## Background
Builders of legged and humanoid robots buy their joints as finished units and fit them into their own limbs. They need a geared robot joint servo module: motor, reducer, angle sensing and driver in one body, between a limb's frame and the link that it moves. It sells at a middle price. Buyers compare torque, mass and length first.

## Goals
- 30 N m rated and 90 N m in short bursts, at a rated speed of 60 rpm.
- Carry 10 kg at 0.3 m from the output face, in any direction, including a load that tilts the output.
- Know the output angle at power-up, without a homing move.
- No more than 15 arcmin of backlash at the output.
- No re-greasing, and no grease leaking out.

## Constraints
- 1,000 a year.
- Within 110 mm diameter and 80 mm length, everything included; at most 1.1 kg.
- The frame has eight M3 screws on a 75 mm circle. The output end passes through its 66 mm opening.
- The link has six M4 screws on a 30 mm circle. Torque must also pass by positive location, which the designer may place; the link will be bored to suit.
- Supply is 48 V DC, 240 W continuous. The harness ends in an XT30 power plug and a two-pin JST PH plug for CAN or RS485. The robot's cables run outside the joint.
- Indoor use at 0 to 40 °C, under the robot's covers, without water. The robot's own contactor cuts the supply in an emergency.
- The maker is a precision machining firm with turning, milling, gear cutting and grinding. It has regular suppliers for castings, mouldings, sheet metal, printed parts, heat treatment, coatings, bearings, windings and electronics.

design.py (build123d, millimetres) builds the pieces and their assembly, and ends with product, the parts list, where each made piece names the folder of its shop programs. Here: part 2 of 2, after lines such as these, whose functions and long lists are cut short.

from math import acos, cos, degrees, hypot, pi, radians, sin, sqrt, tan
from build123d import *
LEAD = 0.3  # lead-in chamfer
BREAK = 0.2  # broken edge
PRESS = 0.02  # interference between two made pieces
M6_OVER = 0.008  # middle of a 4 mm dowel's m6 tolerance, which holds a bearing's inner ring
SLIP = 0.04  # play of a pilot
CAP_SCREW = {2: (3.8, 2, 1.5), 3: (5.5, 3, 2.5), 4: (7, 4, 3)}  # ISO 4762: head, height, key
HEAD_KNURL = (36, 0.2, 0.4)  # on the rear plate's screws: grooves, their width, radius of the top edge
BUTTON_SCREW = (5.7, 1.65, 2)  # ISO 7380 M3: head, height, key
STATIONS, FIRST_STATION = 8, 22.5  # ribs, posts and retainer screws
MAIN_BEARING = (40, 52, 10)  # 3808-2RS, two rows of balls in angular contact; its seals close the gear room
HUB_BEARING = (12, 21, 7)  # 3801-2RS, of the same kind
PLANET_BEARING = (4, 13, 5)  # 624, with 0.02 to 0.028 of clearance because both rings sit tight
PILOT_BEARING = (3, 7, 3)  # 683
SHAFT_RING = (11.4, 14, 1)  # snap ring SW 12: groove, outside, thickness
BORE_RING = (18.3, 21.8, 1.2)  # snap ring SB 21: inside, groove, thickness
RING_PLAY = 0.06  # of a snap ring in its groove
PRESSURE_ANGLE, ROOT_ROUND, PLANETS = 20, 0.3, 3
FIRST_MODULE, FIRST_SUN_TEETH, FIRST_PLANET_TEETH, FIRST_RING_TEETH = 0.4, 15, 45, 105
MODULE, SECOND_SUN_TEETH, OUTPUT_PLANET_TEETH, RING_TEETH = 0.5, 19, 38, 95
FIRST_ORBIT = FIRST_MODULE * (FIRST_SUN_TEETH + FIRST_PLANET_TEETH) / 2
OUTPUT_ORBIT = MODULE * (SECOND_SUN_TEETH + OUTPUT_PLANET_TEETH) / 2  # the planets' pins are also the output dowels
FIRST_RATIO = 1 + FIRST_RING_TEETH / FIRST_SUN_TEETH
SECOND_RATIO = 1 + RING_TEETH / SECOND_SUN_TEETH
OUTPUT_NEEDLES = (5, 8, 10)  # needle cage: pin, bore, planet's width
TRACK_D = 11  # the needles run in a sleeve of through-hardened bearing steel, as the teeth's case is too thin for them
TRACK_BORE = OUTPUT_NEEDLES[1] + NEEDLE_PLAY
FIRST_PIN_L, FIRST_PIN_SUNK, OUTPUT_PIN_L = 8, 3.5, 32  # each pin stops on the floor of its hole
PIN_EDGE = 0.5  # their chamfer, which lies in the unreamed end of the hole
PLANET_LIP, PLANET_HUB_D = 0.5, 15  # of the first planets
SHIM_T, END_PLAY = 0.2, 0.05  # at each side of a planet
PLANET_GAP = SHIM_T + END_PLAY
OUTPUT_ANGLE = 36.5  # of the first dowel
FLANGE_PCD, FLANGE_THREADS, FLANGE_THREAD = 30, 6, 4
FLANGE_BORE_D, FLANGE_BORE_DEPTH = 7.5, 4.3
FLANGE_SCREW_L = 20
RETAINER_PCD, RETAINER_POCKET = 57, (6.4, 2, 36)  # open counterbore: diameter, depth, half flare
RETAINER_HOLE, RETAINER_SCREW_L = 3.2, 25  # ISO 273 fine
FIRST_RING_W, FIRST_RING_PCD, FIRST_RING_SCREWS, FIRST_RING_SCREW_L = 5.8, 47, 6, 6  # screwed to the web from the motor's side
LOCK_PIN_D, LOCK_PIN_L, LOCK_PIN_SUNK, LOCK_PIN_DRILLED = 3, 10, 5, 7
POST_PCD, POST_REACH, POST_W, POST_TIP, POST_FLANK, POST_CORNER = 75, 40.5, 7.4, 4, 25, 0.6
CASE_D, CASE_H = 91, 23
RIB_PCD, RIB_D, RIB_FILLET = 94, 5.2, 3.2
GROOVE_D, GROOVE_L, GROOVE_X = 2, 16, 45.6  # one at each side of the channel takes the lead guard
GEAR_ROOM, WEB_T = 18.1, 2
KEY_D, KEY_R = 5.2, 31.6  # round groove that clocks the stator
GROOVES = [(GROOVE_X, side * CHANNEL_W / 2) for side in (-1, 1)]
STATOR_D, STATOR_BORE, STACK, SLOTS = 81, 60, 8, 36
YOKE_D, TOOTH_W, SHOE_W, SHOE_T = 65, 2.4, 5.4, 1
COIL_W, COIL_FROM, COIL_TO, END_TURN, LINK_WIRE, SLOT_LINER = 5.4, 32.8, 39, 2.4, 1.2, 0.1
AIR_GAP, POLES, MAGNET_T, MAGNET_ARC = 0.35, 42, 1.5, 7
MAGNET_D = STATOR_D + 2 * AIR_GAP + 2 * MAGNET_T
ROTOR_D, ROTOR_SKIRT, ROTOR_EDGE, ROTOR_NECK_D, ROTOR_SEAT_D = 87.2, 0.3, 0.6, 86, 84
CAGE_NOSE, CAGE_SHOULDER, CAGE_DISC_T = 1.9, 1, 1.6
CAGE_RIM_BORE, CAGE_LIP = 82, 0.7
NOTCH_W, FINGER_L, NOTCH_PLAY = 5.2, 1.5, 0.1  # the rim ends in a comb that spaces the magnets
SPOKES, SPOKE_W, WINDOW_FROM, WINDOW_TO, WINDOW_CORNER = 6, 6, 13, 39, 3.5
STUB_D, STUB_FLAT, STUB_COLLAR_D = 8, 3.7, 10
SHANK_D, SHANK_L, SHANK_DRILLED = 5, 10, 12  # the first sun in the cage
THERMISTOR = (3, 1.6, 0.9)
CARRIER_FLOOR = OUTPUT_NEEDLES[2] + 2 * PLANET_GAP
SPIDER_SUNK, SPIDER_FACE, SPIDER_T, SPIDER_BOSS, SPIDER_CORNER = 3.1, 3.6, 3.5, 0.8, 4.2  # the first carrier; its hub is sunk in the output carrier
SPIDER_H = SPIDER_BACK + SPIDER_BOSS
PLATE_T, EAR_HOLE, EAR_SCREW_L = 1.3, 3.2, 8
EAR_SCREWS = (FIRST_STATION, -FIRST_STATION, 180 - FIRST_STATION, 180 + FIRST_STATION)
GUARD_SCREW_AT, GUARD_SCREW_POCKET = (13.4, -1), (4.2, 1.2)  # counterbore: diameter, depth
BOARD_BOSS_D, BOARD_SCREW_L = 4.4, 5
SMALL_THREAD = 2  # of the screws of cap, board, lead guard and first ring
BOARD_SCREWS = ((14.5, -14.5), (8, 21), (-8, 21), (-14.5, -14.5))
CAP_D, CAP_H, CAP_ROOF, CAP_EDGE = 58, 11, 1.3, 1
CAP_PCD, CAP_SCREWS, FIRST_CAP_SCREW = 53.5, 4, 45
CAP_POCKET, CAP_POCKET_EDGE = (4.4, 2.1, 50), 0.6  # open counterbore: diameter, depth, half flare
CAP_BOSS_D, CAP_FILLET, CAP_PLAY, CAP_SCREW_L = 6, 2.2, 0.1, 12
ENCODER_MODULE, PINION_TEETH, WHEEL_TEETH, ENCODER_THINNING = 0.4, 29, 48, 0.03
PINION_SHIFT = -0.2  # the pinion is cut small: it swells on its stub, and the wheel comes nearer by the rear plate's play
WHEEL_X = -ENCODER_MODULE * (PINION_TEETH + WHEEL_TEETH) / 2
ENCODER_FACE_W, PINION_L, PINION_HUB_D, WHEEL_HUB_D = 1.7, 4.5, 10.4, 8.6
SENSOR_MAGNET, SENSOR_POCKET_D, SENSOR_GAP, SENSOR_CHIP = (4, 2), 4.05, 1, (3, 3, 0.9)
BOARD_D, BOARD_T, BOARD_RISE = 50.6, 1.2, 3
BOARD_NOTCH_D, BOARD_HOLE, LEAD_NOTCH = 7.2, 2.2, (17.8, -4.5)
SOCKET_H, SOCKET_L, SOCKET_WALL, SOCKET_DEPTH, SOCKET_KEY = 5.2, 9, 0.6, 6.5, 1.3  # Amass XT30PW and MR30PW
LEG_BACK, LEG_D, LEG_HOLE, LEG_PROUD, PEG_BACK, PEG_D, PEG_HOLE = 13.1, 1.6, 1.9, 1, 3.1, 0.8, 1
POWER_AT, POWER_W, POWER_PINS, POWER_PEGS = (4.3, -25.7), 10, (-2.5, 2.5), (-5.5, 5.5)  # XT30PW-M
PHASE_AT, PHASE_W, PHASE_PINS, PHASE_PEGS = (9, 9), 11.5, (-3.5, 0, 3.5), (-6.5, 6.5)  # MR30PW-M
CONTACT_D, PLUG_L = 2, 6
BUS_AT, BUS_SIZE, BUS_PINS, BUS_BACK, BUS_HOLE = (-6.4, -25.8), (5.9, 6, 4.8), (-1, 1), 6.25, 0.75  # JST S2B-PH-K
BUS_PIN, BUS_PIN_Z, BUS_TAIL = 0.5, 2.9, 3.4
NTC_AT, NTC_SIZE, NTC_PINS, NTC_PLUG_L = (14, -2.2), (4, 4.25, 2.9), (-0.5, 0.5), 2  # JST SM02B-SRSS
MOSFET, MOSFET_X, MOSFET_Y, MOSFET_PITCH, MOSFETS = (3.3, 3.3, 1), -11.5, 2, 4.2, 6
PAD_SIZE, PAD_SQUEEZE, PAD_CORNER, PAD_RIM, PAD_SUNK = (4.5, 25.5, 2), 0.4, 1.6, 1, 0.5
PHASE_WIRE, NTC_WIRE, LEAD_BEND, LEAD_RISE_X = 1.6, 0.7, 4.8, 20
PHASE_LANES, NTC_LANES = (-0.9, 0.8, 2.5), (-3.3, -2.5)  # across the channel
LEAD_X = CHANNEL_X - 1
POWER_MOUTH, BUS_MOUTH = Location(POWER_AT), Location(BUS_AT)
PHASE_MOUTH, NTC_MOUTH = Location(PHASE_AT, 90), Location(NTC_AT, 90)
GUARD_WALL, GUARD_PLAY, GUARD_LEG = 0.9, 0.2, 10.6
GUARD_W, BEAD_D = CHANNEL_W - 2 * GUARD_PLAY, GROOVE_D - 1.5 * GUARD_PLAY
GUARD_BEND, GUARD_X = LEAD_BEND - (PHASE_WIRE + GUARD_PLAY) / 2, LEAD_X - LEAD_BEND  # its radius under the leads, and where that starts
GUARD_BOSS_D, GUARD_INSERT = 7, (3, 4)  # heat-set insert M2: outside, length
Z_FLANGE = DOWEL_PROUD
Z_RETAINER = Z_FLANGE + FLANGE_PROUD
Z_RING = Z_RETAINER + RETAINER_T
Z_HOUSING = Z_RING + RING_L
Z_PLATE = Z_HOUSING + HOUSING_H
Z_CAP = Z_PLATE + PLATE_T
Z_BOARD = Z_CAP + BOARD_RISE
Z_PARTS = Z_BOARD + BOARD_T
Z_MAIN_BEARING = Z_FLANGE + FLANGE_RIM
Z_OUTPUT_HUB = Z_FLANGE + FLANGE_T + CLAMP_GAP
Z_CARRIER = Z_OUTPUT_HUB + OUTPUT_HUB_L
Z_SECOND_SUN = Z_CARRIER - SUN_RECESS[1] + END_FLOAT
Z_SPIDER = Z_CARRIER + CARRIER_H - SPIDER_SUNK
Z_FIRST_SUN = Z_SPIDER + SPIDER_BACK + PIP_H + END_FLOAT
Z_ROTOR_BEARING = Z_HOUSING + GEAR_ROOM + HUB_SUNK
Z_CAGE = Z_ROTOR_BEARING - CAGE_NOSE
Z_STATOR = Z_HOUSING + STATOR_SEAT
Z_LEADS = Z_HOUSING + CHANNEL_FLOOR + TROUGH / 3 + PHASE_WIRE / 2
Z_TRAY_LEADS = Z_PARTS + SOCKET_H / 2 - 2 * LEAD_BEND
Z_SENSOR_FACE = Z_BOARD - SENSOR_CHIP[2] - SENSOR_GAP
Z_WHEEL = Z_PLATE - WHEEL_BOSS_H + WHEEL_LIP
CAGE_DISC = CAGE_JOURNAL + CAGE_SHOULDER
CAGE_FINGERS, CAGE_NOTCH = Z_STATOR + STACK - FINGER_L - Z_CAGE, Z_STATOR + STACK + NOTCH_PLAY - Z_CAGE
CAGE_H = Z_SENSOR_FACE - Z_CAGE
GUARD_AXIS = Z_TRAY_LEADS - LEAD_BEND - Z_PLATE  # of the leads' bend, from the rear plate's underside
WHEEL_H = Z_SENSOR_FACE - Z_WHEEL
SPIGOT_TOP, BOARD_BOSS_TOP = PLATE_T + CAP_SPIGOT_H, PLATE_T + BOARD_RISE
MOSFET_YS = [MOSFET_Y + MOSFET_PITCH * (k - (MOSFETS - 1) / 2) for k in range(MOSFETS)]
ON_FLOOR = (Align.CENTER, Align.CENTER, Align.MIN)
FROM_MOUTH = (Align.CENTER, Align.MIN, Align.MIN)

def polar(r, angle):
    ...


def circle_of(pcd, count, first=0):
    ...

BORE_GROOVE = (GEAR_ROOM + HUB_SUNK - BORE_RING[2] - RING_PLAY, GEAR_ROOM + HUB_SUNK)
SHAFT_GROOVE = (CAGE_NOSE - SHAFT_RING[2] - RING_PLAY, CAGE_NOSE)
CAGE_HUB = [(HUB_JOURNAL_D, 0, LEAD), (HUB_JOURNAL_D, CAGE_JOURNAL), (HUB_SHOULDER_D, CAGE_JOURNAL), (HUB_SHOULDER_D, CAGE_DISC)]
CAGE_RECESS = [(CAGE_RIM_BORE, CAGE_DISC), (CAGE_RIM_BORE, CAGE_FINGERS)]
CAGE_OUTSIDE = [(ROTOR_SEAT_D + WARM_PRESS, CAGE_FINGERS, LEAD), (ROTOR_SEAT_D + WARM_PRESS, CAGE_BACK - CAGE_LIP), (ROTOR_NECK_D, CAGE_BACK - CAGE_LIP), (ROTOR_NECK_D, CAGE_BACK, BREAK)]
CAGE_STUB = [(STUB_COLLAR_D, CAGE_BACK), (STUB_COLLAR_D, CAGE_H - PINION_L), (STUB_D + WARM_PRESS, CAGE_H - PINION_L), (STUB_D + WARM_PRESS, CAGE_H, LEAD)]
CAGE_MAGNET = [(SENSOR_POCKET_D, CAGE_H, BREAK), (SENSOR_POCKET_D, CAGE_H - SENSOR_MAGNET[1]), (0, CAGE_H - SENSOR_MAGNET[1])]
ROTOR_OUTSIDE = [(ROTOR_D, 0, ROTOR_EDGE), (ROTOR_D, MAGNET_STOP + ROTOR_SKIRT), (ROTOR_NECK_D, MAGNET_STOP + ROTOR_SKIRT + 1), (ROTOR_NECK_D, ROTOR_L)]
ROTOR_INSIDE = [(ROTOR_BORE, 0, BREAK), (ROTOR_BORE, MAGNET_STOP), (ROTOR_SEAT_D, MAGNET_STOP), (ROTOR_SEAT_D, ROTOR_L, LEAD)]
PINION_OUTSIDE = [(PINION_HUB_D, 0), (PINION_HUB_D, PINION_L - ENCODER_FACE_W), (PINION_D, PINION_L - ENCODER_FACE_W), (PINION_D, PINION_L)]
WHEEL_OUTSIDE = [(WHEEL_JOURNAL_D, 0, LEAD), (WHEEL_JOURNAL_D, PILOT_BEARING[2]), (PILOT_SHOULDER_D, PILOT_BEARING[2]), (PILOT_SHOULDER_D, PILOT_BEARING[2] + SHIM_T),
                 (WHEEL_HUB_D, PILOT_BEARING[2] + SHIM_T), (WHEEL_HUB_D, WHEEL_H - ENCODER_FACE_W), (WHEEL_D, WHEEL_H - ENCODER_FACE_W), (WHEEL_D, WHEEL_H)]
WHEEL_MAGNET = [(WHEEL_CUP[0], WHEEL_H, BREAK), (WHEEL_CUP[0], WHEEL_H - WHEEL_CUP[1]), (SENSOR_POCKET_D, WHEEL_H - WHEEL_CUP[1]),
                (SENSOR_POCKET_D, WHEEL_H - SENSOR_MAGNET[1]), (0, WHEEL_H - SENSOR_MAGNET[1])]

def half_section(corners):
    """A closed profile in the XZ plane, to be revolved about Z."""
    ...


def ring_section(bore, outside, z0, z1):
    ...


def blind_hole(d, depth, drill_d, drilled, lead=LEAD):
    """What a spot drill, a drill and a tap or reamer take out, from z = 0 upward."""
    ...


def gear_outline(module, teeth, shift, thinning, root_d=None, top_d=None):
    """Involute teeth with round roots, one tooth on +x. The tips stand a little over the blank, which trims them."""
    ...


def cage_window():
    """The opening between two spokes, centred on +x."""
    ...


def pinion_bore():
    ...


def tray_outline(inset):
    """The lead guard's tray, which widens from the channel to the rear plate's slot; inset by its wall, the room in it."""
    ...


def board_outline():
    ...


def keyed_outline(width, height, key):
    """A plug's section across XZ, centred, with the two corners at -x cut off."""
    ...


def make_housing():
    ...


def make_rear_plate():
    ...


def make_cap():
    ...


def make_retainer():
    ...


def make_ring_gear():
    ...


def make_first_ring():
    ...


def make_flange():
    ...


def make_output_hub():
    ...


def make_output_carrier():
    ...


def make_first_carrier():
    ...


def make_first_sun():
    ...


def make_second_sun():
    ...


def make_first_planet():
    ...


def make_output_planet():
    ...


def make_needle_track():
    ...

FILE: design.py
def make_rotor_cage():
    with BuildPart() as cage:
        revolve(half_section([(0, 0), *CAGE_HUB, *CAGE_RECESS, *CAGE_OUTSIDE, *CAGE_STUB, *CAGE_MAGNET]), Axis.Z)
        revolve(ring_section(SHAFT_RING[0], SHAFT_RING[1], *SHAFT_GROOVE), Axis.Z, mode=Mode.SUBTRACT)
        add(blind_hole(SHANK_D, SHANK_L + 1, SHANK_D - 0.2, SHANK_DRILLED), mode=Mode.SUBTRACT)
        with BuildSketch():  # a notch for each magnet
            with PolarLocations(CAGE_RIM_BORE / 2, POLES):
                Rectangle(NOTCH_W, NOTCH_W)
        extrude(amount=CAGE_NOTCH, mode=Mode.SUBTRACT)
        with BuildSketch(Plane.XY.offset(CAGE_DISC)):
            with PolarLocations(0, SPOKES):
                add(cage_window())
        extrude(amount=CAGE_DISC_T, mode=Mode.SUBTRACT)
        with BuildSketch(Plane.XY.offset(CAGE_H)):  # flat for the encoder pinion
            with Locations((STUB_FLAT, 0)):
                Rectangle(STUB_D, STUB_D, align=(Align.MIN, Align.CENTER))
        extrude(amount=-PINION_L, mode=Mode.SUBTRACT)
    return cage.part


def make_rotor_ring():
    with BuildPart() as ring:
        revolve(half_section(ROTOR_OUTSIDE + ROTOR_INSIDE[::-1]), Axis.Z)
    return ring.part


def make_encoder_pinion():
    with BuildPart() as pinion:
        revolve(half_section([(0, 0), *PINION_OUTSIDE, (0, PINION_L)]), Axis.Z)
        extrude(gear_outline(ENCODER_MODULE, PINION_TEETH, PINION_SHIFT, ENCODER_THINNING), PINION_L, mode=Mode.INTERSECT)
        extrude(pinion_bore(), PINION_L, mode=Mode.SUBTRACT)
    return pinion.part


def make_encoder_wheel():
    with BuildPart() as wheel:
        revolve(half_section([(0, 0), *WHEEL_OUTSIDE, *WHEEL_MAGNET]), Axis.Z)
        extrude(gear_outline(ENCODER_MODULE, WHEEL_TEETH, 0, ENCODER_THINNING), WHEEL_H, mode=Mode.INTERSECT)
    return wheel.part


def make_lead_guard():
    """z = 0 is the rear plate's underside."""
    tray_floor = GUARD_AXIS + GUARD_BEND
    with BuildPart() as guard:
        extrude(tray_outline(0), tray_floor - GUARD_WALL)
        extrude(tray_outline(GUARD_WALL), tray_floor, mode=Mode.SUBTRACT)
        with BuildSketch():  # the floor ends where the bend starts
            with Locations((GUARD_X, 0)):
                Rectangle(CASE_D, GUARD_W, align=(Align.MIN, Align.CENTER))
        extrude(amount=GUARD_AXIS, mode=Mode.SUBTRACT)
        with BuildSketch(Plane.XZ):  # bend and cover
            with Locations((GUARD_X, GUARD_AXIS)):
                Circle(GUARD_BEND)
                Circle(GUARD_BEND - GUARD_WALL, mode=Mode.SUBTRACT)
                Rectangle(CASE_D, CASE_D, align=Align.MIN, mode=Mode.INTERSECT)
            with Locations((GUARD_X + GUARD_BEND, GUARD_AXIS)):
                Rectangle(GUARD_WALL, GUARD_LEG, align=Align.MAX)
        extrude(amount=GUARD_W / 2, both=True)
        chamfer(guard.edges().group_by(Axis.Z)[0].sort_by(Axis.X)[-1], LEAD)  # spares the leads
        with BuildSketch():  # beads that slide into the housing's grooves
            with Locations(*GROOVES):
                Circle(BEAD_D / 2)
        extrude(amount=GUARD_PLAY - GROOVE_L)
        with BuildSketch():
            with Locations(GUARD_SCREW_AT):
                Circle(GUARD_BOSS_D / 2)
                Circle(GUARD_INSERT[0] / 2, mode=Mode.SUBTRACT)
        extrude(amount=-GUARD_INSERT[1])
    return guard.part


def make_driver_board():
    with BuildPart() as board:
        extrude(board_outline(), BOARD_T)
        with Locations(*BOARD_SCREWS):
            Hole(BOARD_HOLE / 2)
        for mouth, pins, pegs in ((POWER_MOUTH, POWER_PINS, POWER_PEGS), (PHASE_MOUTH, PHASE_PINS, PHASE_PEGS)):
            with Locations(mouth):
                with Locations(*[(x, LEG_BACK) for x in pins]):
                    Hole(LEG_HOLE / 2)
                with Locations(*[(x, PEG_BACK) for x in pegs]):
                    Hole(PEG_HOLE / 2)
        with Locations(BUS_MOUTH), Locations(*[(x, BUS_BACK) for x in BUS_PINS]):
            Hole(BUS_HOLE / 2)
    return board.part


def make_thermal_pad():
    """Drawn uncompressed: the cap's rib stands PAD_SQUEEZE into it."""
    with BuildPart() as pad:
        with BuildSketch():
            RectangleRounded(*PAD_SIZE[:2], PAD_CORNER)
        extrude(amount=PAD_SIZE[2])
    return pad.part


# ---------------------------------------------------------------- bought pieces
def make_stator_core():
    with BuildPart() as core:
        with BuildSketch():
            Circle(YOKE_D / 2)
            Circle(STATOR_BORE / 2, mode=Mode.SUBTRACT)
            with Locations((KEY_R, 0)):
                Circle(KEY_D / 2 - CAP_PLAY)
            Circle(YOKE_D / 2, mode=Mode.INTERSECT)
            with PolarLocations(STATOR_D / 2, SLOTS, 180 / SLOTS):
                Rectangle((STATOR_D - STATOR_BORE) / 2 - SHOE_T, TOOTH_W, align=(Align.MAX, Align.CENTER))
                Rectangle(SHOE_T, SHOE_W, align=(Align.MAX, Align.CENTER))
            Circle(STATOR_D / 2 - 0.001, mode=Mode.INTERSECT)
        extrude(amount=STACK)
    return core.part


def make_stator_winding():
    with BuildPart() as coil:
        with BuildSketch(Plane.YZ.offset(COIL_FROM)):
            with Locations((0, STACK / 2)):
                RectangleRounded(COIL_W, STACK + 2 * END_TURN, END_TURN)
                Rectangle(TOOTH_W + 2 * SLOT_LINER, STACK, mode=Mode.SUBTRACT)
        extrude(amount=COIL_TO - COIL_FROM)
    with BuildPart() as winding:
        with PolarLocations(0, SLOTS, 180 / SLOTS):
            add(coil.part)
        revolve(ring_section(2 * COIL_FROM - LINK_WIRE, 2 * COIL_FROM + LINK_WIRE, STACK + LINK_WIRE / 2, STACK + 1.5 * LINK_WIRE), Axis.Z)  # links between the coils
    return winding.part


def make_rotor_magnet():
    with BuildPart() as magnet:
        revolve(ring_section(MAGNET_D - 2 * MAGNET_T, MAGNET_D, 0, STACK), Axis.Z, MAGNET_ARC)
    return magnet.part


def make_guard_insert():
    outside, length = GUARD_INSERT
    with BuildPart() as insert:
        revolve(ring_section(SMALL_THREAD, outside, -length, 0), Axis.Z)
    return insert.part


def make_block(length, width, height):
    with BuildPart() as block:
        Box(length, width, height, align=ON_FLOOR)
    return block.part


def make_ring(bore, outside, width):
    with BuildPart() as ring:
        revolve(ring_section(bore, outside, 0, width), Axis.Z)
    return ring.part


def make_pin(d, length, edge):
    with BuildPart() as pin:
        revolve(half_section([(0, 0), (d, 0, edge), (d, length, edge), (0, length)]), Axis.Z)
    return pin.part


def make_inner_ring(bore, outside, width):
    split = bore + (outside - bore) / 3
    with BuildPart() as ring:
        revolve(half_section([(bore, 0, 0.1), (split, 0), (split, width), (bore, width, 0.1)]), Axis.Z)
    return ring.part

def make_outer_ring(bore, outside, width):
    """With its rolling elements, which stand back from the faces."""
    split, land = bore + (outside - bore) / 3 + 0.1, outside - (outside - bore) / 3
    with BuildPart() as ring:
        revolve(half_section([(split, BREAK), (land, BREAK), (land, 0), (outside, 0, 0.1), (outside, width, 0.1), (land, width), (land, width - BREAK), (split, width - BREAK)]), Axis.Z)
    return ring.part


def make_needle_cage(pin, bore, width):
    return make_ring(pin + SLIP, bore, width - BREAK)


def make_snap_ring(bore, outside, thickness):
    with BuildPart() as ring:
        revolve(ring_section(bore, outside, 0, thickness), Axis.Z, 335)
    return ring.part


def make_cap_screw(d, length, knurled=False):
    head, height, key = CAP_SCREW[d]
    grooves, groove_w, top_edge = HEAD_KNURL
    with BuildPart() as screw:
        revolve(half_section([(0, -length), (d, -length, 0.12 * d), (d, 0), (head, 0), (head, height), (0, height)]), Axis.Z)
        if knurled:
            fillet(screw.edges().sort_by(Axis.Z)[-1], top_edge)
            with BuildSketch(Plane.XY.offset(top_edge)):
                with PolarLocations(head / 2, grooves, 180 / grooves):
                    RegularPolygon(groove_w / 2, 4)
            extrude(amount=height, mode=Mode.SUBTRACT)
        else:
            chamfer(screw.edges().sort_by(Axis.Z)[-1], 0.08 * d)
        with BuildSketch(Plane.XY.offset(height)):
            RegularPolygon(key / 2, 6, major_radius=False)
        extrude(amount=-0.55 * height, mode=Mode.SUBTRACT)
    return screw.part


def make_button_screw(d, length):
    head, height, key = BUTTON_SCREW
    with BuildPart() as screw:
        with BuildSketch(Plane.XZ):
            with BuildLine():
                Polyline((0.7 * key, height), (0, height), (0, -length), (0.38 * d, -length), (d / 2, 0.12 * d - length), (d / 2, 0), (head / 2, 0), (head / 2, 0.25))
                RadiusArc((0.7 * key, height), (head / 2, 0.25), d)
            make_face()
        revolve(axis=Axis.Z)
        with BuildSketch(Plane.XY.offset(height)):
            RegularPolygon(key / 2, 6, major_radius=False)
        extrude(amount=-0.65 * height, mode=Mode.SUBTRACT)
    return screw.part


def make_amass_socket(width, pins, pegs):
    """XT30PW-M or MR30PW-M. The mouth is at y = 0 and looks toward -y; the board's face is z = 0."""
    middle = Pos(0, 0, SOCKET_H / 2)
    with BuildPart() as socket:
        extrude(middle * keyed_outline(width, SOCKET_H, SOCKET_KEY / 2), SOCKET_L, dir=(0, 1, 0))
        extrude(middle * keyed_outline(width - 2 * SOCKET_WALL, SOCKET_H - 2 * SOCKET_WALL, SOCKET_KEY), SOCKET_DEPTH, dir=(0, 1, 0), mode=Mode.SUBTRACT)
        with Locations(*[(x, PEG_BACK) for x in pegs]):
            Box(2 * abs(pegs[0]) - width + SOCKET_WALL, 2.4, SOCKET_H - 1, align=ON_FLOOR)
            Cylinder(PEG_D / 2, BOARD_T + LEG_PROUD, align=(Align.CENTER, Align.CENTER, Align.MAX))
        with Locations(Plane.XZ), Locations(*[(x, SOCKET_H / 2) for x in pins]):
            Hole(CONTACT_D / 2)
    return socket.part


def make_amass_pin():
    """A split contact, with its leg bent down through the board."""
    with BuildPart() as pin:
        with Locations(Plane.XZ.offset(-SOCKET_L)), Locations((0, SOCKET_H / 2)):
            Cylinder(CONTACT_D / 2, SOCKET_L - SOCKET_WALL, align=ON_FLOOR)
        fillet(pin.edges().sort_by(Axis.Y)[0], 0.4 * CONTACT_D)
        with Locations((0, 0, SOCKET_H / 2)):
            Box(0.2, SOCKET_L, SOCKET_H, mode=Mode.SUBTRACT)
            Box(SOCKET_H, SOCKET_L, 0.2, mode=Mode.SUBTRACT)
        with BuildLine() as leg:
            FilletPolyline((0, SOCKET_L, SOCKET_H / 2), (0, LEG_BACK, SOCKET_H / 2), (0, LEG_BACK, -BOARD_T - LEG_PROUD), radius=LEG_D)
        with BuildSketch(Plane.XZ.offset(-SOCKET_L)):
            with Locations((0, SOCKET_H / 2)):
                Circle(LEG_D / 2)
        sweep(path=leg.line)
    return pin.part


def make_motor_plug():
    """MR30-FB, as it sits in its socket."""
    middle = Pos(0, 0, SOCKET_H / 2)
    with BuildPart() as plug:
        extrude(middle * keyed_outline(PHASE_W - 2 * SOCKET_WALL, SOCKET_H - 2 * SOCKET_WALL, SOCKET_KEY), SOCKET_DEPTH - BREAK, dir=(0, 1, 0))
        extrude(middle * keyed_outline(PHASE_W, SOCKET_H - BREAK, SOCKET_KEY / 2), PLUG_L, dir=(0, -1, 0))
        with Locations(Plane.XZ.offset(-SOCKET_DEPTH)), Locations(*[(x, SOCKET_H / 2) for x in PHASE_PINS]):
            Cylinder((CONTACT_D - PRESS) / 2, SOCKET_DEPTH, align=ON_FLOOR, mode=Mode.SUBTRACT)
    return plug.part


def make_bus_socket():
    """JST S2B-PH-K, placed like the Amass sockets."""
    width, length, height = BUS_SIZE
    wall = SOCKET_WALL
    with BuildPart() as socket:
        Box(width, length, height, align=FROM_MOUTH)
        with Locations(*[(side * (width - wall) / 2, length) for side in (-1, 1)]):
            Box(wall, 1.6, height / 2, align=FROM_MOUTH)
        with Locations((0, 0, wall)):
            Box(width - 2 * wall, length - 1.1, height - 2 * wall, align=FROM_MOUTH, mode=Mode.SUBTRACT)
            Box(width / 2, 3.5, height, align=FROM_MOUTH, mode=Mode.SUBTRACT)  # key slot
        Box(width - 3 * wall, 1.5, wall, align=FROM_MOUTH, mode=Mode.SUBTRACT)
        with Locations((0, 0, 1.3)):
            Box(width, 3, 1.3, align=FROM_MOUTH, mode=Mode.SUBTRACT)  # side slots
        with Locations(*[(x, 0, BUS_PIN_Z - BUS_PIN / 2) for x in BUS_PINS]):
            Box(BUS_PIN, length, BUS_PIN, align=FROM_MOUTH, mode=Mode.SUBTRACT)
    return socket.part


def make_bus_pin():
    with BuildPart() as pin:
        with Locations((0, BUS_BACK + BUS_PIN / 2, BUS_PIN_Z + BUS_PIN / 2)):
            Box(BUS_PIN, BUS_BACK - 1.2, BUS_PIN, align=(Align.CENTER, Align.MAX, Align.MAX))
            Box(BUS_PIN, BUS_PIN, BUS_PIN_Z + BUS_PIN / 2 + BUS_TAIL, align=(Align.CENTER, Align.MAX, Align.MAX))
    return pin.part


def make_thermistor_socket():
    width, length, height = NTC_SIZE
    with BuildPart() as socket:
        Box(width, length, height, align=FROM_MOUTH)
        extrude(Pos(0, 0, height / 2) * keyed_outline(width - 1, height - 1, LEAD), length - 1, dir=(0, 1, 0), mode=Mode.SUBTRACT)
    return socket.part


def make_thermistor_plug():
    width, length, height = NTC_SIZE
    with BuildPart() as plug:
        extrude(Pos(0, 0, height / 2) * keyed_outline(width - 1 + PRESS, height - 1 + PRESS, LEAD), length - 1, dir=(0, 1, 0))
        extrude(Pos(0, 0, height / 2) * keyed_outline(width, height - BREAK, LEAD), NTC_PLUG_L, dir=(0, -1, 0))
    return plug.part


# ---------------------------------------------------------------- places
def at(z, angle=0, xy=(0, 0)):
    return Location((*xy, z), (0, 0, angle))


def head_down(z, xy):
    return Location((*xy, z), (180, 0, 0))


def sun_angle(carrier, sun_teeth, planet_teeth):
    """Where the sun stands when the carrier has turned so far from a planet's tooth in the ring's gap on +x."""
    return (carrier * (2 + 2 * planet_teeth / sun_teeth) + (planet_teeth - 1) * 180 / sun_teeth) % (360 / sun_teeth)


def planet_places(z, carrier, orbit, teeth, ring_teeth):
    angles = [carrier + 360 * k / PLANETS for k in range(PLANETS)]
    return [at(z, a * (1 - ring_teeth / teeth), polar(orbit, a)) for a in angles]


SPIDER_ANGLE = sun_angle(OUTPUT_ANGLE, SECOND_SUN_TEETH, OUTPUT_PLANET_TEETH)
ROTOR_ANGLE = sun_angle(SPIDER_ANGLE, FIRST_SUN_TEETH, FIRST_PLANET_TEETH)
WHEEL_ANGLE = ((180 - ROTOR_ANGLE) * PINION_TEETH + 180) / WHEEL_TEETH
OUTPUT_AXLES = circle_of(2 * OUTPUT_ORBIT, PLANETS, OUTPUT_ANGLE)
FIRST_AXLES = circle_of(2 * FIRST_ORBIT, PLANETS, SPIDER_ANGLE)
Z_OUTPUT_PLANET, Z_PLANET_BEARING = Z_CARRIER + PLANET_GAP, Z_SPIDER + SPIDER_H
Z_THERMISTOR = Z_STATOR - END_TURN - THERMISTOR[2]
ON_BOARD = at(Z_PARTS)
THERMISTOR_AT = polar((COIL_FROM + COIL_TO) / 2, -180 / SLOTS)


def lead(d, start, y_channel, y_plug, x_plug, z_plug):
    """From the stator, under the rotor's rim, up the bulge behind the guard, along its tray and through the rear plate's slot into a plug."""
    out, up, back = [1, 0, 0], [0, 0, 1], [-1, 0, 0]
    z_low, z_high = start[2], Z_TRAY_LEADS
    bend = z_plug - z_high - LEAD_BEND
    way = [(start, out), ([LEAD_X - LEAD_BEND, y_channel, z_low], out), ([LEAD_X, y_channel, z_low + LEAD_BEND], up),
           ([LEAD_X, y_channel, z_high - LEAD_BEND], up), ([LEAD_X - LEAD_BEND, y_channel, z_high], back), ([LEAD_RISE_X + LEAD_BEND, y_plug, z_high], back),
           ([LEAD_RISE_X, y_plug, z_plug - bend], up), ([x_plug, y_plug, z_plug], back)]
    return {"d": d, "through": [["case", point, heading] for point, heading in way]}


if __name__ == "__main__":
    planet_inner, planet_outer = make_inner_ring(*PLANET_BEARING), make_outer_ring(*PLANET_BEARING)
    output_planet, needle_track, first_planet = make_output_planet(), make_needle_track(), make_first_planet()
    output_needles, output_shim = make_needle_cage(*OUTPUT_NEEDLES), make_ring(OUTPUT_NEEDLES[0] + SLIP, 2 * OUTPUT_NEEDLES[0], SHIM_T)
    output_pin, first_pin = make_pin(OUTPUT_NEEDLES[0], OUTPUT_PIN_L, PIN_EDGE), make_pin(PLANET_BEARING[0] + M6_OVER, FIRST_PIN_L, PIN_EDGE)
    lock_pin, sensor_magnet = make_pin(LOCK_PIN_D, LOCK_PIN_L, LEAD), make_pin(*SENSOR_MAGNET, BREAK / 2)
    retainer_screw, flange_screw, first_ring_screw = make_button_screw(3, RETAINER_SCREW_L), make_cap_screw(4, FLANGE_SCREW_L), make_cap_screw(SMALL_THREAD, FIRST_RING_SCREW_L)
    ear_screw, cap_screw, board_screw = make_cap_screw(3, EAR_SCREW_L, knurled=True), make_cap_screw(SMALL_THREAD, CAP_SCREW_L), make_cap_screw(SMALL_THREAD, BOARD_SCREW_L)
    rotor_magnet, mosfet, sensor_chip = make_rotor_magnet(), make_block(*MOSFET), make_block(*SENSOR_CHIP)
    power_pin, phase_pin, bus_pin = make_amass_pin(), make_amass_pin(), make_bus_pin()
    output_places = planet_places(Z_OUTPUT_PLANET, OUTPUT_ANGLE, OUTPUT_ORBIT, OUTPUT_PLANET_TEETH, RING_TEETH)
    first_places = planet_places(Z_PLANET_BEARING, SPIDER_ANGLE, FIRST_ORBIT, FIRST_PLANET_TEETH, FIRST_RING_TEETH)
    sensors = [(0, 0), (WHEEL_X, 0)]

    assembly = Compound(children=[
        at(Z_HOUSING) * make_housing(),  # Housing-1
        at(Z_PLATE) * make_rear_plate(),  # Rear plate-1
        at(Z_CAP) * make_cap(),  # Cap-1
        at(Z_RING) * make_ring_gear(),  # Ring gear-1
        at(Z_HOUSING + GEAR_ROOM - FIRST_RING_W) * make_first_ring(),  # First ring-1
        at(Z_RETAINER) * make_retainer(),  # Retainer-1
        at(Z_FLANGE, OUTPUT_ANGLE) * make_flange(),  # Flange-1
        at(Z_OUTPUT_HUB, OUTPUT_ANGLE) * make_output_hub(),  # Output hub-1
        at(Z_CARRIER, OUTPUT_ANGLE) * make_output_carrier(),  # Output carrier-1
        *[place * output_planet for place in output_places],  # Output planet
        *[place * needle_track for place in output_places],  # Needle track
        *[place * Pos(0, 0, BREAK / 2) * output_needles for place in output_places],  # Output needle cage
        *[at(z, 0, xy) * output_shim for z in (Z_CARRIER + CARRIER_FLOOR - SHIM_T, Z_CARRIER) for xy in OUTPUT_AXLES],  # Output shim
        *[at(0, 0, xy) * output_pin for xy in OUTPUT_AXLES],  # Output pin
        at(Z_SECOND_SUN, SPIDER_ANGLE) * make_second_sun(),  # Second sun-1
        at(Z_SPIDER, SPIDER_ANGLE) * make_first_carrier(),  # First carrier-1
        *[place * Pos(0, 0, -PLANET_LIP) * first_planet for place in first_places],  # First planet
        *[place * planet_inner for place in first_places],  # Planet bearing inner
        *[place * planet_outer for place in first_places],  # Planet bearing outer
        *[at(Z_PLANET_BEARING - FIRST_PIN_SUNK, 0, xy) * first_pin for xy in FIRST_AXLES],  # First pin
        at(Z_FIRST_SUN, ROTOR_ANGLE) * make_first_sun(),  # First sun-1
        at(Z_CAGE, ROTOR_ANGLE) * make_rotor_cage(),  # Rotor cage-1
        at(Z_STATOR - ROTOR_SKIRT) * make_rotor_ring(),  # Rotor ring-1
        *[at(Z_STATOR, ROTOR_ANGLE + 360 * k / POLES - MAGNET_ARC / 2) * rotor_magnet for k in range(POLES)],  # Rotor magnet
        at(Z_STATOR) * make_stator_core(),  # Stator core-1
        at(Z_STATOR) * make_stator_winding(),  # Stator winding-1
        at(Z_THERMISTOR, -180 / SLOTS, THERMISTOR_AT) * make_block(*THERMISTOR),  # Thermistor-1
        at(Z_PLATE) * make_lead_guard(),  # Lead guard-1
        at(Z_PLATE, 0, GUARD_SCREW_AT) * make_guard_insert(),  # Guard insert-1
        at(Z_MAIN_BEARING) * make_inner_ring(*MAIN_BEARING),  # Output bearing inner-1
        at(Z_MAIN_BEARING) * make_outer_ring(*MAIN_BEARING),  # Output bearing outer-1
        at(Z_ROTOR_BEARING) * make_inner_ring(*HUB_BEARING),  # Hub bearing inner-1
        at(Z_ROTOR_BEARING) * make_outer_ring(*HUB_BEARING),  # Hub bearing outer-1
        at(Z_WHEEL, 0, (WHEEL_X, 0)) * make_inner_ring(*PILOT_BEARING),  # Pilot bearing inner-1
        at(Z_WHEEL, 0, (WHEEL_X, 0)) * make_outer_ring(*PILOT_BEARING),  # Pilot bearing outer-1
        at(Z_HOUSING + BORE_GROOVE[0]) * make_snap_ring(*BORE_RING),  # Bore snap ring-1
        at(Z_ROTOR_BEARING - SHAFT_RING[2] - RING_PLAY) * make_snap_ring(*SHAFT_RING),  # Shaft snap ring-1
        at(Z_SENSOR_FACE - PINION_L, ROTOR_ANGLE) * make_encoder_pinion(),  # Encoder pinion-1
        at(Z_WHEEL, WHEEL_ANGLE, (WHEEL_X, 0)) * make_encoder_wheel(),  # Encoder wheel-1
        *[at(Z_SENSOR_FACE - SENSOR_MAGNET[1], 0, xy) * sensor_magnet for xy in sensors],  # Encoder magnet
        at(Z_BOARD) * make_driver_board(),  # Driver board-1
        *[at(Z_BOARD - SENSOR_CHIP[2], 0, xy) * sensor_chip for xy in sensors],  # Encoder chip
        *[at(Z_PARTS, 0, (MOSFET_X, y)) * mosfet for y in MOSFET_YS],  # MOSFET
        at(Z_PARTS + MOSFET[2], 0, (MOSFET_X, MOSFET_Y)) * make_thermal_pad(),  # Thermal pad-1
        ON_BOARD * POWER_MOUTH * make_amass_socket(POWER_W, POWER_PINS, POWER_PEGS),  # Power socket-1
        *[ON_BOARD * POWER_MOUTH * Pos(x, 0) * power_pin for x in POWER_PINS],  # Power pin
        ON_BOARD * BUS_MOUTH * make_bus_socket(),  # Bus socket-1
        *[ON_BOARD * BUS_MOUTH * Pos(x, 0) * bus_pin for x in BUS_PINS],  # Bus pin
        ON_BOARD * PHASE_MOUTH * make_amass_socket(PHASE_W, PHASE_PINS, PHASE_PEGS),  # Phase socket-1
        *[ON_BOARD * PHASE_MOUTH * Pos(x, 0) * phase_pin for x in PHASE_PINS],  # Phase pin
        ON_BOARD * PHASE_MOUTH * make_motor_plug(),  # Phase plug-1
        ON_BOARD * NTC_MOUTH * make_thermistor_socket(),  # Thermistor socket-1
        ON_BOARD * NTC_MOUTH * make_thermistor_plug(),  # Thermistor plug-1
        *[at(Z_HOUSING + LOCK_PIN_SUNK - LOCK_PIN_L, 0, xy) * lock_pin for xy in circle_of(RETAINER_PCD, 2)],  # Ring dowel
        *[at(Z_HOUSING + GEAR_ROOM + WEB_T, 0, xy) * first_ring_screw for xy in circle_of(FIRST_RING_PCD, FIRST_RING_SCREWS)],  # First ring screw
        *[head_down(Z_RETAINER + RETAINER_POCKET[1], xy) * retainer_screw for xy in circle_of(RETAINER_PCD, STATIONS, FIRST_STATION)],  # Retainer screw
        *[head_down(Z_FLANGE + FLANGE_BORE_DEPTH, xy) * flange_screw for xy in circle_of(FLANGE_PCD, PLANETS, OUTPUT_ANGLE + 180 / PLANETS)],  # Flange screw
        *[at(Z_CAP, 0, polar(RIB_PCD / 2, angle)) * ear_screw for angle in EAR_SCREWS],  # Plate screw
        *[at(Z_CAP + CAP_H - CAP_POCKET[1], 0, xy) * cap_screw for xy in circle_of(CAP_PCD, CAP_SCREWS, FIRST_CAP_SCREW)],  # Cap screw
        *[at(Z_PARTS, 0, xy) * board_screw for xy in BOARD_SCREWS],  # Board screw
        at(Z_PLATE + SPIGOT_TOP - GUARD_SCREW_POCKET[1], 0, GUARD_SCREW_AT) * board_screw,  # Guard screw-1
    ])

    UP, DOWN = [0, 0, 1], [0, 0, -1]
    THREE = range(1, PLANETS + 1)
    BLACK = "#202226 anodised aluminium"

    def copies(name, count):
        return [f"{name}-{k}" for k in range(1, count + 1)]

    def bearing(name, k):
        return [f"{name} bearing inner-{k}", f"{name} bearing outer-{k}"]

    def put(names, way, travel):
        return {"put": [names] if isinstance(names, str) else names, "from": way, "travel": travel}

    def hinge(name, on, moves, xy, z):
        return {"name": name, "type": "hinge", "on": on, "moves": moves, "at": [*xy, z], "axis": UP}

    def bought(name, material, finish, **more):
        return {"bought": name, "material": material, "finish": finish, **more}

    def made(folder, material, finish):
        return {"folder": folder, "material": material, "finish": finish}

    CASE_STEEL, BEARING_STEEL = "case-hardening steel 16MnCr5", "bearing steel 100Cr6"
    STATOR = "wound stator 8108, 36 slots, 48 V, 80 rpm/V, 7 A rated, 21 A peak"
    OUTPUT_BEARING, HUB_BALLS = (f"sealed double-row angular contact ball bearing {size}" for size in ("3808-2RS 40x52x10", "3801-2RS 12x21x7"))
    PLANET_BALLS = "ball bearing 624 MC6 4x13x5"
    POWER_SOCKET, PHASE_SOCKET = "Amass XT30PW-M power connector 15 A", "Amass MR30PW-M motor connector 15 A, 30 A peak"
    BUS_SOCKET = "JST S2B-PH-K connector"

    product = {
        "name": "Geared robot joint module, 8108 motor, 48:1, two encoders",
        "yearly": 1000,
        "pieces": {
            "Housing": made("housing", "aluminium 6061-T6", BLACK),
            "Rear plate": made("rear_plate", "aluminium 6061-T6", BLACK),
            "Cap": made("cap", "aluminium 6061-T6", BLACK),
            "Retainer": made("retainer", "aluminium 6061-T6", BLACK),
            "Ring gear": made("ring_gear", "alloy steel 42CrMo4", "#b4aaa4 steel"),
            "First ring": made("first_ring", "alloy steel 42CrMo4", "steel"),
            "Flange": made("flange", "aluminium 7075-T6", "aluminium"),
            "Output hub": made("output_hub", "alloy steel 42CrMo4", "steel"),
            "Output carrier": made("output_carrier", "alloy steel 42CrMo4", "steel"),
            "Output planet": made("output_planet", CASE_STEEL, "steel"),
            "Needle track": made("needle_track", BEARING_STEEL, "steel"),
            "Second sun": made("second_sun", CASE_STEEL, "steel"),
            "First carrier": made("first_carrier", "alloy steel 42CrMo4", "steel"),
            "First planet": made("first_planet", CASE_STEEL, "steel"),
            "First sun": made("first_sun", CASE_STEEL, "steel"),
            "Rotor cage": made("rotor_cage", "aluminium 7075-T6", "aluminium"),
            "Rotor ring": made("rotor_ring", "mild steel S235", "zinc steel"),
            "Encoder pinion": made("encoder_pinion", "acetal (POM)", "white plastic"),
            "Encoder wheel": made("encoder_wheel", "free-cutting steel 11SMnPb30", "zinc steel"),
            "Lead guard": made("lead_guard", "PA12", "black plastic"),
            "Driver board": made("driver_board", "FR4", "black plastic"),
            "Thermal pad": made("thermal_pad", "silicone", "light blue plastic"),  # a ceramic-filled grade of 6 W/m K
            "Stator core": bought(STATOR, "steel", "dark grey paint", grams=78),  # a stack of 0.2 silicon steel laminations
            "Stator winding": bought(STATOR, "copper", "copper", grams=50),
            "Rotor magnet": bought("arc magnet N45SH 5x8x1.5", "NdFeB", "chrome", grams=0.46),
            "Encoder magnet": bought("diametrically magnetised disc magnet N42SH 4x2", "NdFeB", "chrome", grams=0.19),
            "Thermistor": bought("NTC thermistor 10k", "epoxy", "black plastic", grams=0.01),
            "Output bearing inner": bought(OUTPUT_BEARING, BEARING_STEEL, "steel", grams=17),
            "Output bearing outer": bought(OUTPUT_BEARING, BEARING_STEEL, "steel", grams=28),
            "Hub bearing inner": bought(HUB_BALLS, BEARING_STEEL, "steel", grams=2.8),
            "Hub bearing outer": bought(HUB_BALLS, BEARING_STEEL, "steel", grams=5.2),
            "Planet bearing inner": bought(PLANET_BALLS, BEARING_STEEL, "steel", grams=0.9),
            "Planet bearing outer": bought(PLANET_BALLS, BEARING_STEEL, "steel", grams=2.2),
            "Pilot bearing inner": {"bought": "BEARING 683"},
            "Pilot bearing outer": {"bought": "BEARING 683"},
            "Output needle cage": bought("needle roller bearing K5x8x10", BEARING_STEEL, "steel", grams=1),
            "Output shim": bought("hardened shim washer DIN 988 5x10x0.2", "spring steel", "steel"),
            "Output pin": bought("hardened dowel pin DIN 6325 5m6x32, 58 to 62 HRC", BEARING_STEEL, "chrome"),  # the needles run on it
            "First pin": bought("hardened dowel pin ISO 8734 4m6x8", BEARING_STEEL, "steel"),
            "Ring dowel": {"bought": "ISO2338 3x10"},
            "Guard insert": {"bought": "INSERT M2x4"},
            "Bore snap ring": bought("snap ring SB 21 (circlip for bores)", "spring steel", "blackened steel", flexible=True),
            "Shaft snap ring": bought("snap ring SW 12 (circlip for shafts)", "spring steel", "blackened steel", flexible=True),
            "Encoder chip": bought("MA732 14-bit magnetic angle sensor 3.3 V", "epoxy", "black plastic", grams=0.03),
            "MOSFET": bought("CSD19537Q3 MOSFET 100 V 50 A", "epoxy", "black plastic", grams=0.04),
            "Power socket": bought(POWER_SOCKET, "PA6", "#f5a81c plastic"),
            "Power pin": bought(POWER_SOCKET, "brass", "brass"),
            "Bus socket": bought(BUS_SOCKET, "PA6", "#f1ebe4 plastic"),
            "Bus pin": bought(BUS_SOCKET, "brass", "chrome"),
            "Phase socket": bought(PHASE_SOCKET, "PA6", "#f5a81c plastic"),
            "Phase pin": bought(PHASE_SOCKET, "brass", "brass"),
            "Phase plug": bought("Amass MR30-FB motor plug 15 A, 30 A peak", "PA6", "#f5a81c plastic"),
            "Thermistor socket": bought("JST SM02B-SRSS-TB connector", "PA6", "#f1ebe4 plastic"),
            "Thermistor plug": bought("JST SHR-02V-S plug", "PA6", "white plastic"),
            # Every screw is set with medium threadlocker.
            "Retainer screw": {"bought": f"ISO7380 M3x{RETAINER_SCREW_L}", "finish": "blackened steel"},
            "First ring screw": {"bought": f"ISO4762 M2x{FIRST_RING_SCREW_L}", "finish": "blackened steel"},  # 12.9, at 0.5 N m: six hold 27 N m by friction
            "Flange screw": {"bought": f"ISO4762 M4x{FLANGE_SCREW_L}", "finish": "blackened steel"},
            "Plate screw": {"bought": f"ISO4762 M3x{EAR_SCREW_L}", "finish": "blackened steel"},
            "Cap screw": {"bought": f"ISO4762 M2x{CAP_SCREW_L}", "finish": "stainless steel"},
            "Board screw": {"bought": f"ISO4762 M2x{BOARD_SCREW_L}", "finish": "stainless steel"},
            "Guard screw": {"bought": f"ISO4762 M2x{BOARD_SCREW_L}", "finish": "stainless steel"},
        },
        "bodies": {  # needle cages and shims float; here they go with their planets and carriers
            "case": ["Housing-1"],
            "output": ["Flange-1", "Output hub-1", "Output carrier-1", "Output bearing inner-1",
                       *copies("Output pin", PLANETS), *copies("Output shim", 2 * PLANETS), *copies("Flange screw", PLANETS)],
            **{f"output planet {k}": [f"Output planet-{k}", f"Needle track-{k}", f"Output needle cage-{k}"] for k in THREE},
            "first carrier": ["First carrier-1", "Second sun-1", *copies("First pin", PLANETS), *copies("Planet bearing inner", PLANETS)],
            **{f"first planet {k}": [f"First planet-{k}", f"Planet bearing outer-{k}"] for k in THREE},
            "rotor": ["Rotor cage-1", "Rotor ring-1", "First sun-1", "Hub bearing inner-1", "Shaft snap ring-1",
                      "Encoder pinion-1", "Encoder magnet-1", *copies("Rotor magnet", POLES)],
            "encoder wheel": ["Encoder wheel-1", "Encoder magnet-2", "Pilot bearing inner-1"],
        },
        "joins": [  # a bearing's ring that is glued is set in retaining compound
            ["Stator core-1", "Housing-1", "glue"], ["Thermistor-1", "Stator winding-1", "glue"], ["Guard insert-1", "Lead guard-1", "press"],
            *[[dowel, "Housing-1", "press"] for dowel in copies("Ring dowel", 2)],
            ["Output bearing outer-1", "Ring gear-1", "glue"], ["Hub bearing outer-1", "Housing-1", "glue"], ["Hub bearing inner-1", "Rotor cage-1", "glue"],
            ["Rotor ring-1", "Rotor cage-1", "press"], ["First sun-1", "Rotor cage-1", "press"], ["Encoder pinion-1", "Rotor cage-1", "press"],
            *[[magnet, "Rotor ring-1", "glue"] for magnet in copies("Rotor magnet", POLES)],
            ["Encoder magnet-1", "Rotor cage-1", "glue"], ["Encoder magnet-2", "Encoder wheel-1", "glue"],
            ["Pilot bearing outer-1", "Rear plate-1", "glue"], ["Pilot bearing inner-1", "Encoder wheel-1", "glue"],
            ["Second sun-1", "First carrier-1", "press"],
            *[[f"First pin-{k}", piece, "press"] for k in THREE for piece in ("First carrier-1", f"Planet bearing inner-{k}")],
            *[[f"Planet bearing outer-{k}", f"First planet-{k}", "press"] for k in THREE], *[[f"Needle track-{k}", f"Output planet-{k}", "press"] for k in THREE],
            *[[pin, piece, "press"] for pin in copies("Output pin", PLANETS) for piece in ("Flange-1", "Output hub-1", "Output carrier-1")],
            *[[part, "Driver board-1", "solder"] for part in (*copies("MOSFET", MOSFETS), *copies("Encoder chip", 2), *copies("Power pin", 2), *copies("Bus pin", 2),
                                                              *copies("Phase pin", 3), "Thermistor socket-1")],
            # The two plugs hold by their sprung contacts and pull out by hand
            *[["Phase plug-1", pin, "press"] for pin in copies("Phase pin", 3)], ["Thermistor plug-1", "Thermistor socket-1", "press"],
        ],
        "joints": [
            hinge("output", "case", "output", (0, 0), Z_MAIN_BEARING + MAIN_BEARING[2] / 2),
            *[hinge(f"output planet {k}", "output", f"output planet {k}", xy, Z_OUTPUT_PLANET + OUTPUT_NEEDLES[2] / 2) for k, xy in zip(THREE, OUTPUT_AXLES)],
            hinge("first carrier", "output", "first carrier", (0, 0), Z_SPIDER + SPIDER_SUNK / 2),
            *[hinge(f"first planet {k}", "first carrier", f"first planet {k}", xy, Z_PLANET_BEARING + PLANET_BEARING[2] / 2) for k, xy in zip(THREE, FIRST_AXLES)],
            hinge("rotor", "case", "rotor", (0, 0), Z_ROTOR_BEARING + HUB_BEARING[2] / 2),
            hinge("encoder wheel", "case", "encoder wheel", (WHEEL_X, 0), Z_WHEEL + PILOT_BEARING[2] / 2),
        ],
        # Power runs from the rotor to the output; the couples are stated from the output, which is the commanded axis
        "couples": [  # each ratio is that of the hinges: the first carrier's is measured from the output, a planet's from its carrier
            *[{"follows": f"output planet {k}", "drive": "output", "ratio": -RING_TEETH / OUTPUT_PLANET_TEETH, "between": [f"Output planet-{k}", "Ring gear-1"], "planet": True} for k in THREE],
            {"follows": "first carrier", "drive": "output", "ratio": SECOND_RATIO - 1, "between": ["Second sun-1", "Output planet-1"], "planet": True},
            *[{"follows": f"first planet {k}", "drive": "output", "ratio": -SECOND_RATIO * FIRST_RING_TEETH / FIRST_PLANET_TEETH, "between": [f"First planet-{k}", "First ring-1"], "planet": True} for k in THREE],
            {"follows": "rotor", "drive": "output", "ratio": FIRST_RATIO * SECOND_RATIO, "between": ["First sun-1", "First planet-1"], "planet": True},
            {"follows": "encoder wheel", "drive": "rotor", "ratio": -PINION_TEETH / WHEEL_TEETH, "between": ["Encoder wheel-1", "Encoder pinion-1"]},
        ],
        # 0.103 N m/A x 48 x 0.9 gives 31 N m at 7 A and 93 N m at 21 A; 2880 rpm at the rotor takes 39 V and is 360 degrees a second
        "drives": [{"joint": "output", "by": ["Stator core-1", "Rotor ring-1"], "rated": 30, "peak": 90, "speed": 360, "brake": False}],
        "tools": [{"on": "Flange-1", "at": [0, 0, Z_FLANGE], "payload_kg": 10}],
        # Rails: VBUS 48 V, 5 A rated and 12 A for seconds, from the robot through the XT30 (J1); the robot fuses it, and its stop circuit cuts it.
        #        It passes the surge clamp D1 and the soft-start switch Q7; all parts on it bear 100 V. Above 55 V the bridge shorts
        #        the winding, so that braking can't lift the rail when the supply is cut or takes no current.
        #        +12V, 0.1 A, from U7 for the gate drivers; +3V3, 0.2 A, from U8 for controller, encoders, amplifiers and bus.
        # Motor: Q1 to Q6, driven by U2 to U4, 21 A peak, through the MR30 (J3) and three 18 AWG PTFE leads.
        # Thermistor: controller's ADC, through the JST SH (J4) and two 30 AWG leads.
        # Encoders: U5 (rotor) and U6 (wheel) lie on the board, on SPI. Bus: CAN or RS485 at the JST PH (J2). No brake and no fan.
        "cables": [
            *[{**lead(PHASE_WIRE, [COIL_TO - 1, y, Z_LEADS], y, PHASE_AT[1] + pin, PHASE_AT[0] + PLUG_L, Z_PARTS + SOCKET_H / 2), "finish": colour}
              for y, pin, colour in zip(PHASE_LANES, PHASE_PINS, ("red plastic", "yellow plastic", "blue plastic"))],
            *[{**lead(NTC_WIRE, [THERMISTOR_AT[0] + THERMISTOR[0] / 2, THERMISTOR_AT[1] + pin, Z_THERMISTOR + THERMISTOR[2] / 2], y,
                       NTC_AT[1] + pin, NTC_AT[0] + NTC_PLUG_L, Z_PARTS + NTC_SIZE[2] / 2), "finish": "white plastic"} for y, pin in zip(NTC_LANES, NTC_PINS)],
        ],
        "order": [
            {"group": "rotor", "steps": [
                {"put": ["Rotor cage-1"]}, put("Rotor ring-1", DOWN, 15), put(copies("Rotor magnet", POLES), DOWN, 15),  # each magnet slides into its notch
                put("First sun-1", DOWN, 15), put("Encoder magnet-1", UP, 5)]},
            *[{"group": f"first planet {k}", "steps": [{"put": [f"First planet-{k}"]}, put(bearing("Planet", k), UP, 10)]} for k in THREE],
            *[{"group": f"output planet {k}", "steps": [{"put": [f"Output planet-{k}"]}, put(f"Needle track-{k}", UP, 15)]} for k in THREE],  # flush, on the press's table
            {"group": "first stage", "steps": [  # each press ends on a shoulder or a floor; the planets are pressed on by their inner rings
                {"put": ["First carrier-1"]}, put("Second sun-1", DOWN, 15), put(copies("First pin", PLANETS), UP, 10),
                *[put(f"@first planet {k}", UP, 10) for k in THREE]]},
            # Needles, planets' bearings and teeth are packed with 4 g of lithium complex EP grease, NLGI 1, for life.
            # The sealed bearings at both ends, the closed output hub and the ring gear's clamped face keep it in.
            {"group": "reducer", "steps": [
                {"put": ["Output carrier-1"]}, put(copies("Output pin", PLANETS), DOWN, 15),
                put(copies("Output shim", PLANETS), DOWN, 35), put(copies("Output needle cage", PLANETS), DOWN, 35), *[put(f"@output planet {k}", DOWN, 35) for k in THREE],
                put(copies("Output shim", 2 * PLANETS)[PLANETS:], DOWN, 25), put("Output hub-1", DOWN, 25), put(bearing("Output", 1), DOWN, 25), put("Flange-1", DOWN, 15),
                put(copies("Flange screw", PLANETS), DOWN, 30), put("Ring gear-1", UP, 30), put("@first stage", UP, 30)]},
            {"group": "guard", "steps": [{"put": ["Lead guard-1"]}, put("Guard insert-1", UP, 5)]},
            # The plugs come on the stator's leads and pass the rear plate's slot as it is fitted. The board is pushed onto them
            # before it is screwed down, so that the leads need no slack; here they go with the board
            {"group": "board", "steps": [
                {"put": ["Driver board-1"]}, put(copies("Encoder chip", 2), DOWN, 5), put(copies("MOSFET", MOSFETS), UP, 5), put("Thermistor socket-1", UP, 5),
                put(["Power socket-1", *copies("Power pin", 2)], UP, 10), put(["Bus socket-1", *copies("Bus pin", 2)], UP, 10),
                put(["Phase socket-1", *copies("Phase pin", 3)], UP, 10), put("Phase plug-1", [1, 0, 0], 8), put("Thermistor plug-1", [1, 0, 0], 5)]},

            {"group": "stator", "steps": [{"put": ["Stator core-1", "Stator winding-1"]}, put("Thermistor-1", DOWN, 5)]},
            {"put": ["Housing-1"]}, put(bearing("Hub", 1), DOWN, 30), put("Bore snap ring-1", DOWN, 25), put(copies("Ring dowel", 2), DOWN, 10),
            put("First ring-1", DOWN, 25), put(copies("First ring screw", FIRST_RING_SCREWS), UP, 20), put("@stator", UP, 25),
            put("@rotor", UP, 30), put("Shaft snap ring-1", DOWN, 25),  # the rotor slides into its bearing, let down on a spindle against its magnets' pull
            put("@reducer", DOWN, 30), put("Retainer-1", DOWN, 15), put(copies("Retainer screw", STATIONS), DOWN, 30),
            put("@guard", UP, 20),  # the leads are then laid in its tray
            put("Rear plate-1", UP, 15), put(copies("Plate screw", len(EAR_SCREWS)), UP, 12), put("Guard screw-1", UP, 10), put(bearing("Pilot", 1), UP, 10),
            put("Encoder pinion-1", UP, 10), put("Encoder wheel-1", UP, 10), put("Encoder magnet-2", UP, 5),
            put("@board", UP, 10), put(copies("Board screw", len(BOARD_SCREWS)), UP, 10),
            put("Thermal pad-1", UP, 5), put("Cap-1", UP, 15), put(copies("Cap screw", CAP_SCREWS), UP, 15),
        ],
        "show": [{"move": {"output": 90}, "seconds": 1.5}, {"move": {"output": -60}, "seconds": 2}, {"move": {"output": 360}, "seconds": 2.5}],
        "tolerances": {  # these three diameters set the needles' clearance
            "Needle track": {"features": [{"at": [TRACK_BORE / 2, 0, OUTPUT_NEEDLES[2] / 2], "size": "JS5"}, {"at": [(TRACK_D + PRESS) / 2, 0, OUTPUT_NEEDLES[2] / 2], "size": "js5"}]},
            "Output planet": {"features": [{"at": [TRACK_D / 2, 0, OUTPUT_NEEDLES[2] / 2], "size": "JS5"}]},
        },
        "stands": False, "mounted": ["Housing-1"], "part_of": "robot limb",
        "spec": {"grams": 850,
                 "size": [None, None, Z_CAP + CAP_H], "volts": 48, "watts": 240,
                 "mates": [["Flange-1", f"PCD {FLANGE_PCD}"], ["Housing-1", f"PCD {POST_PCD}"]],
                 "loads": [{"joint": "output", "newton_metres": 30},  # and the payload on a link of 0.3 m, which tilts the flange:
                           {"on": "Flange-1", "newtons": 98, "way": [1, 0, 0], "at": [0, 0, Z_FLANGE - 300]}]},
    }
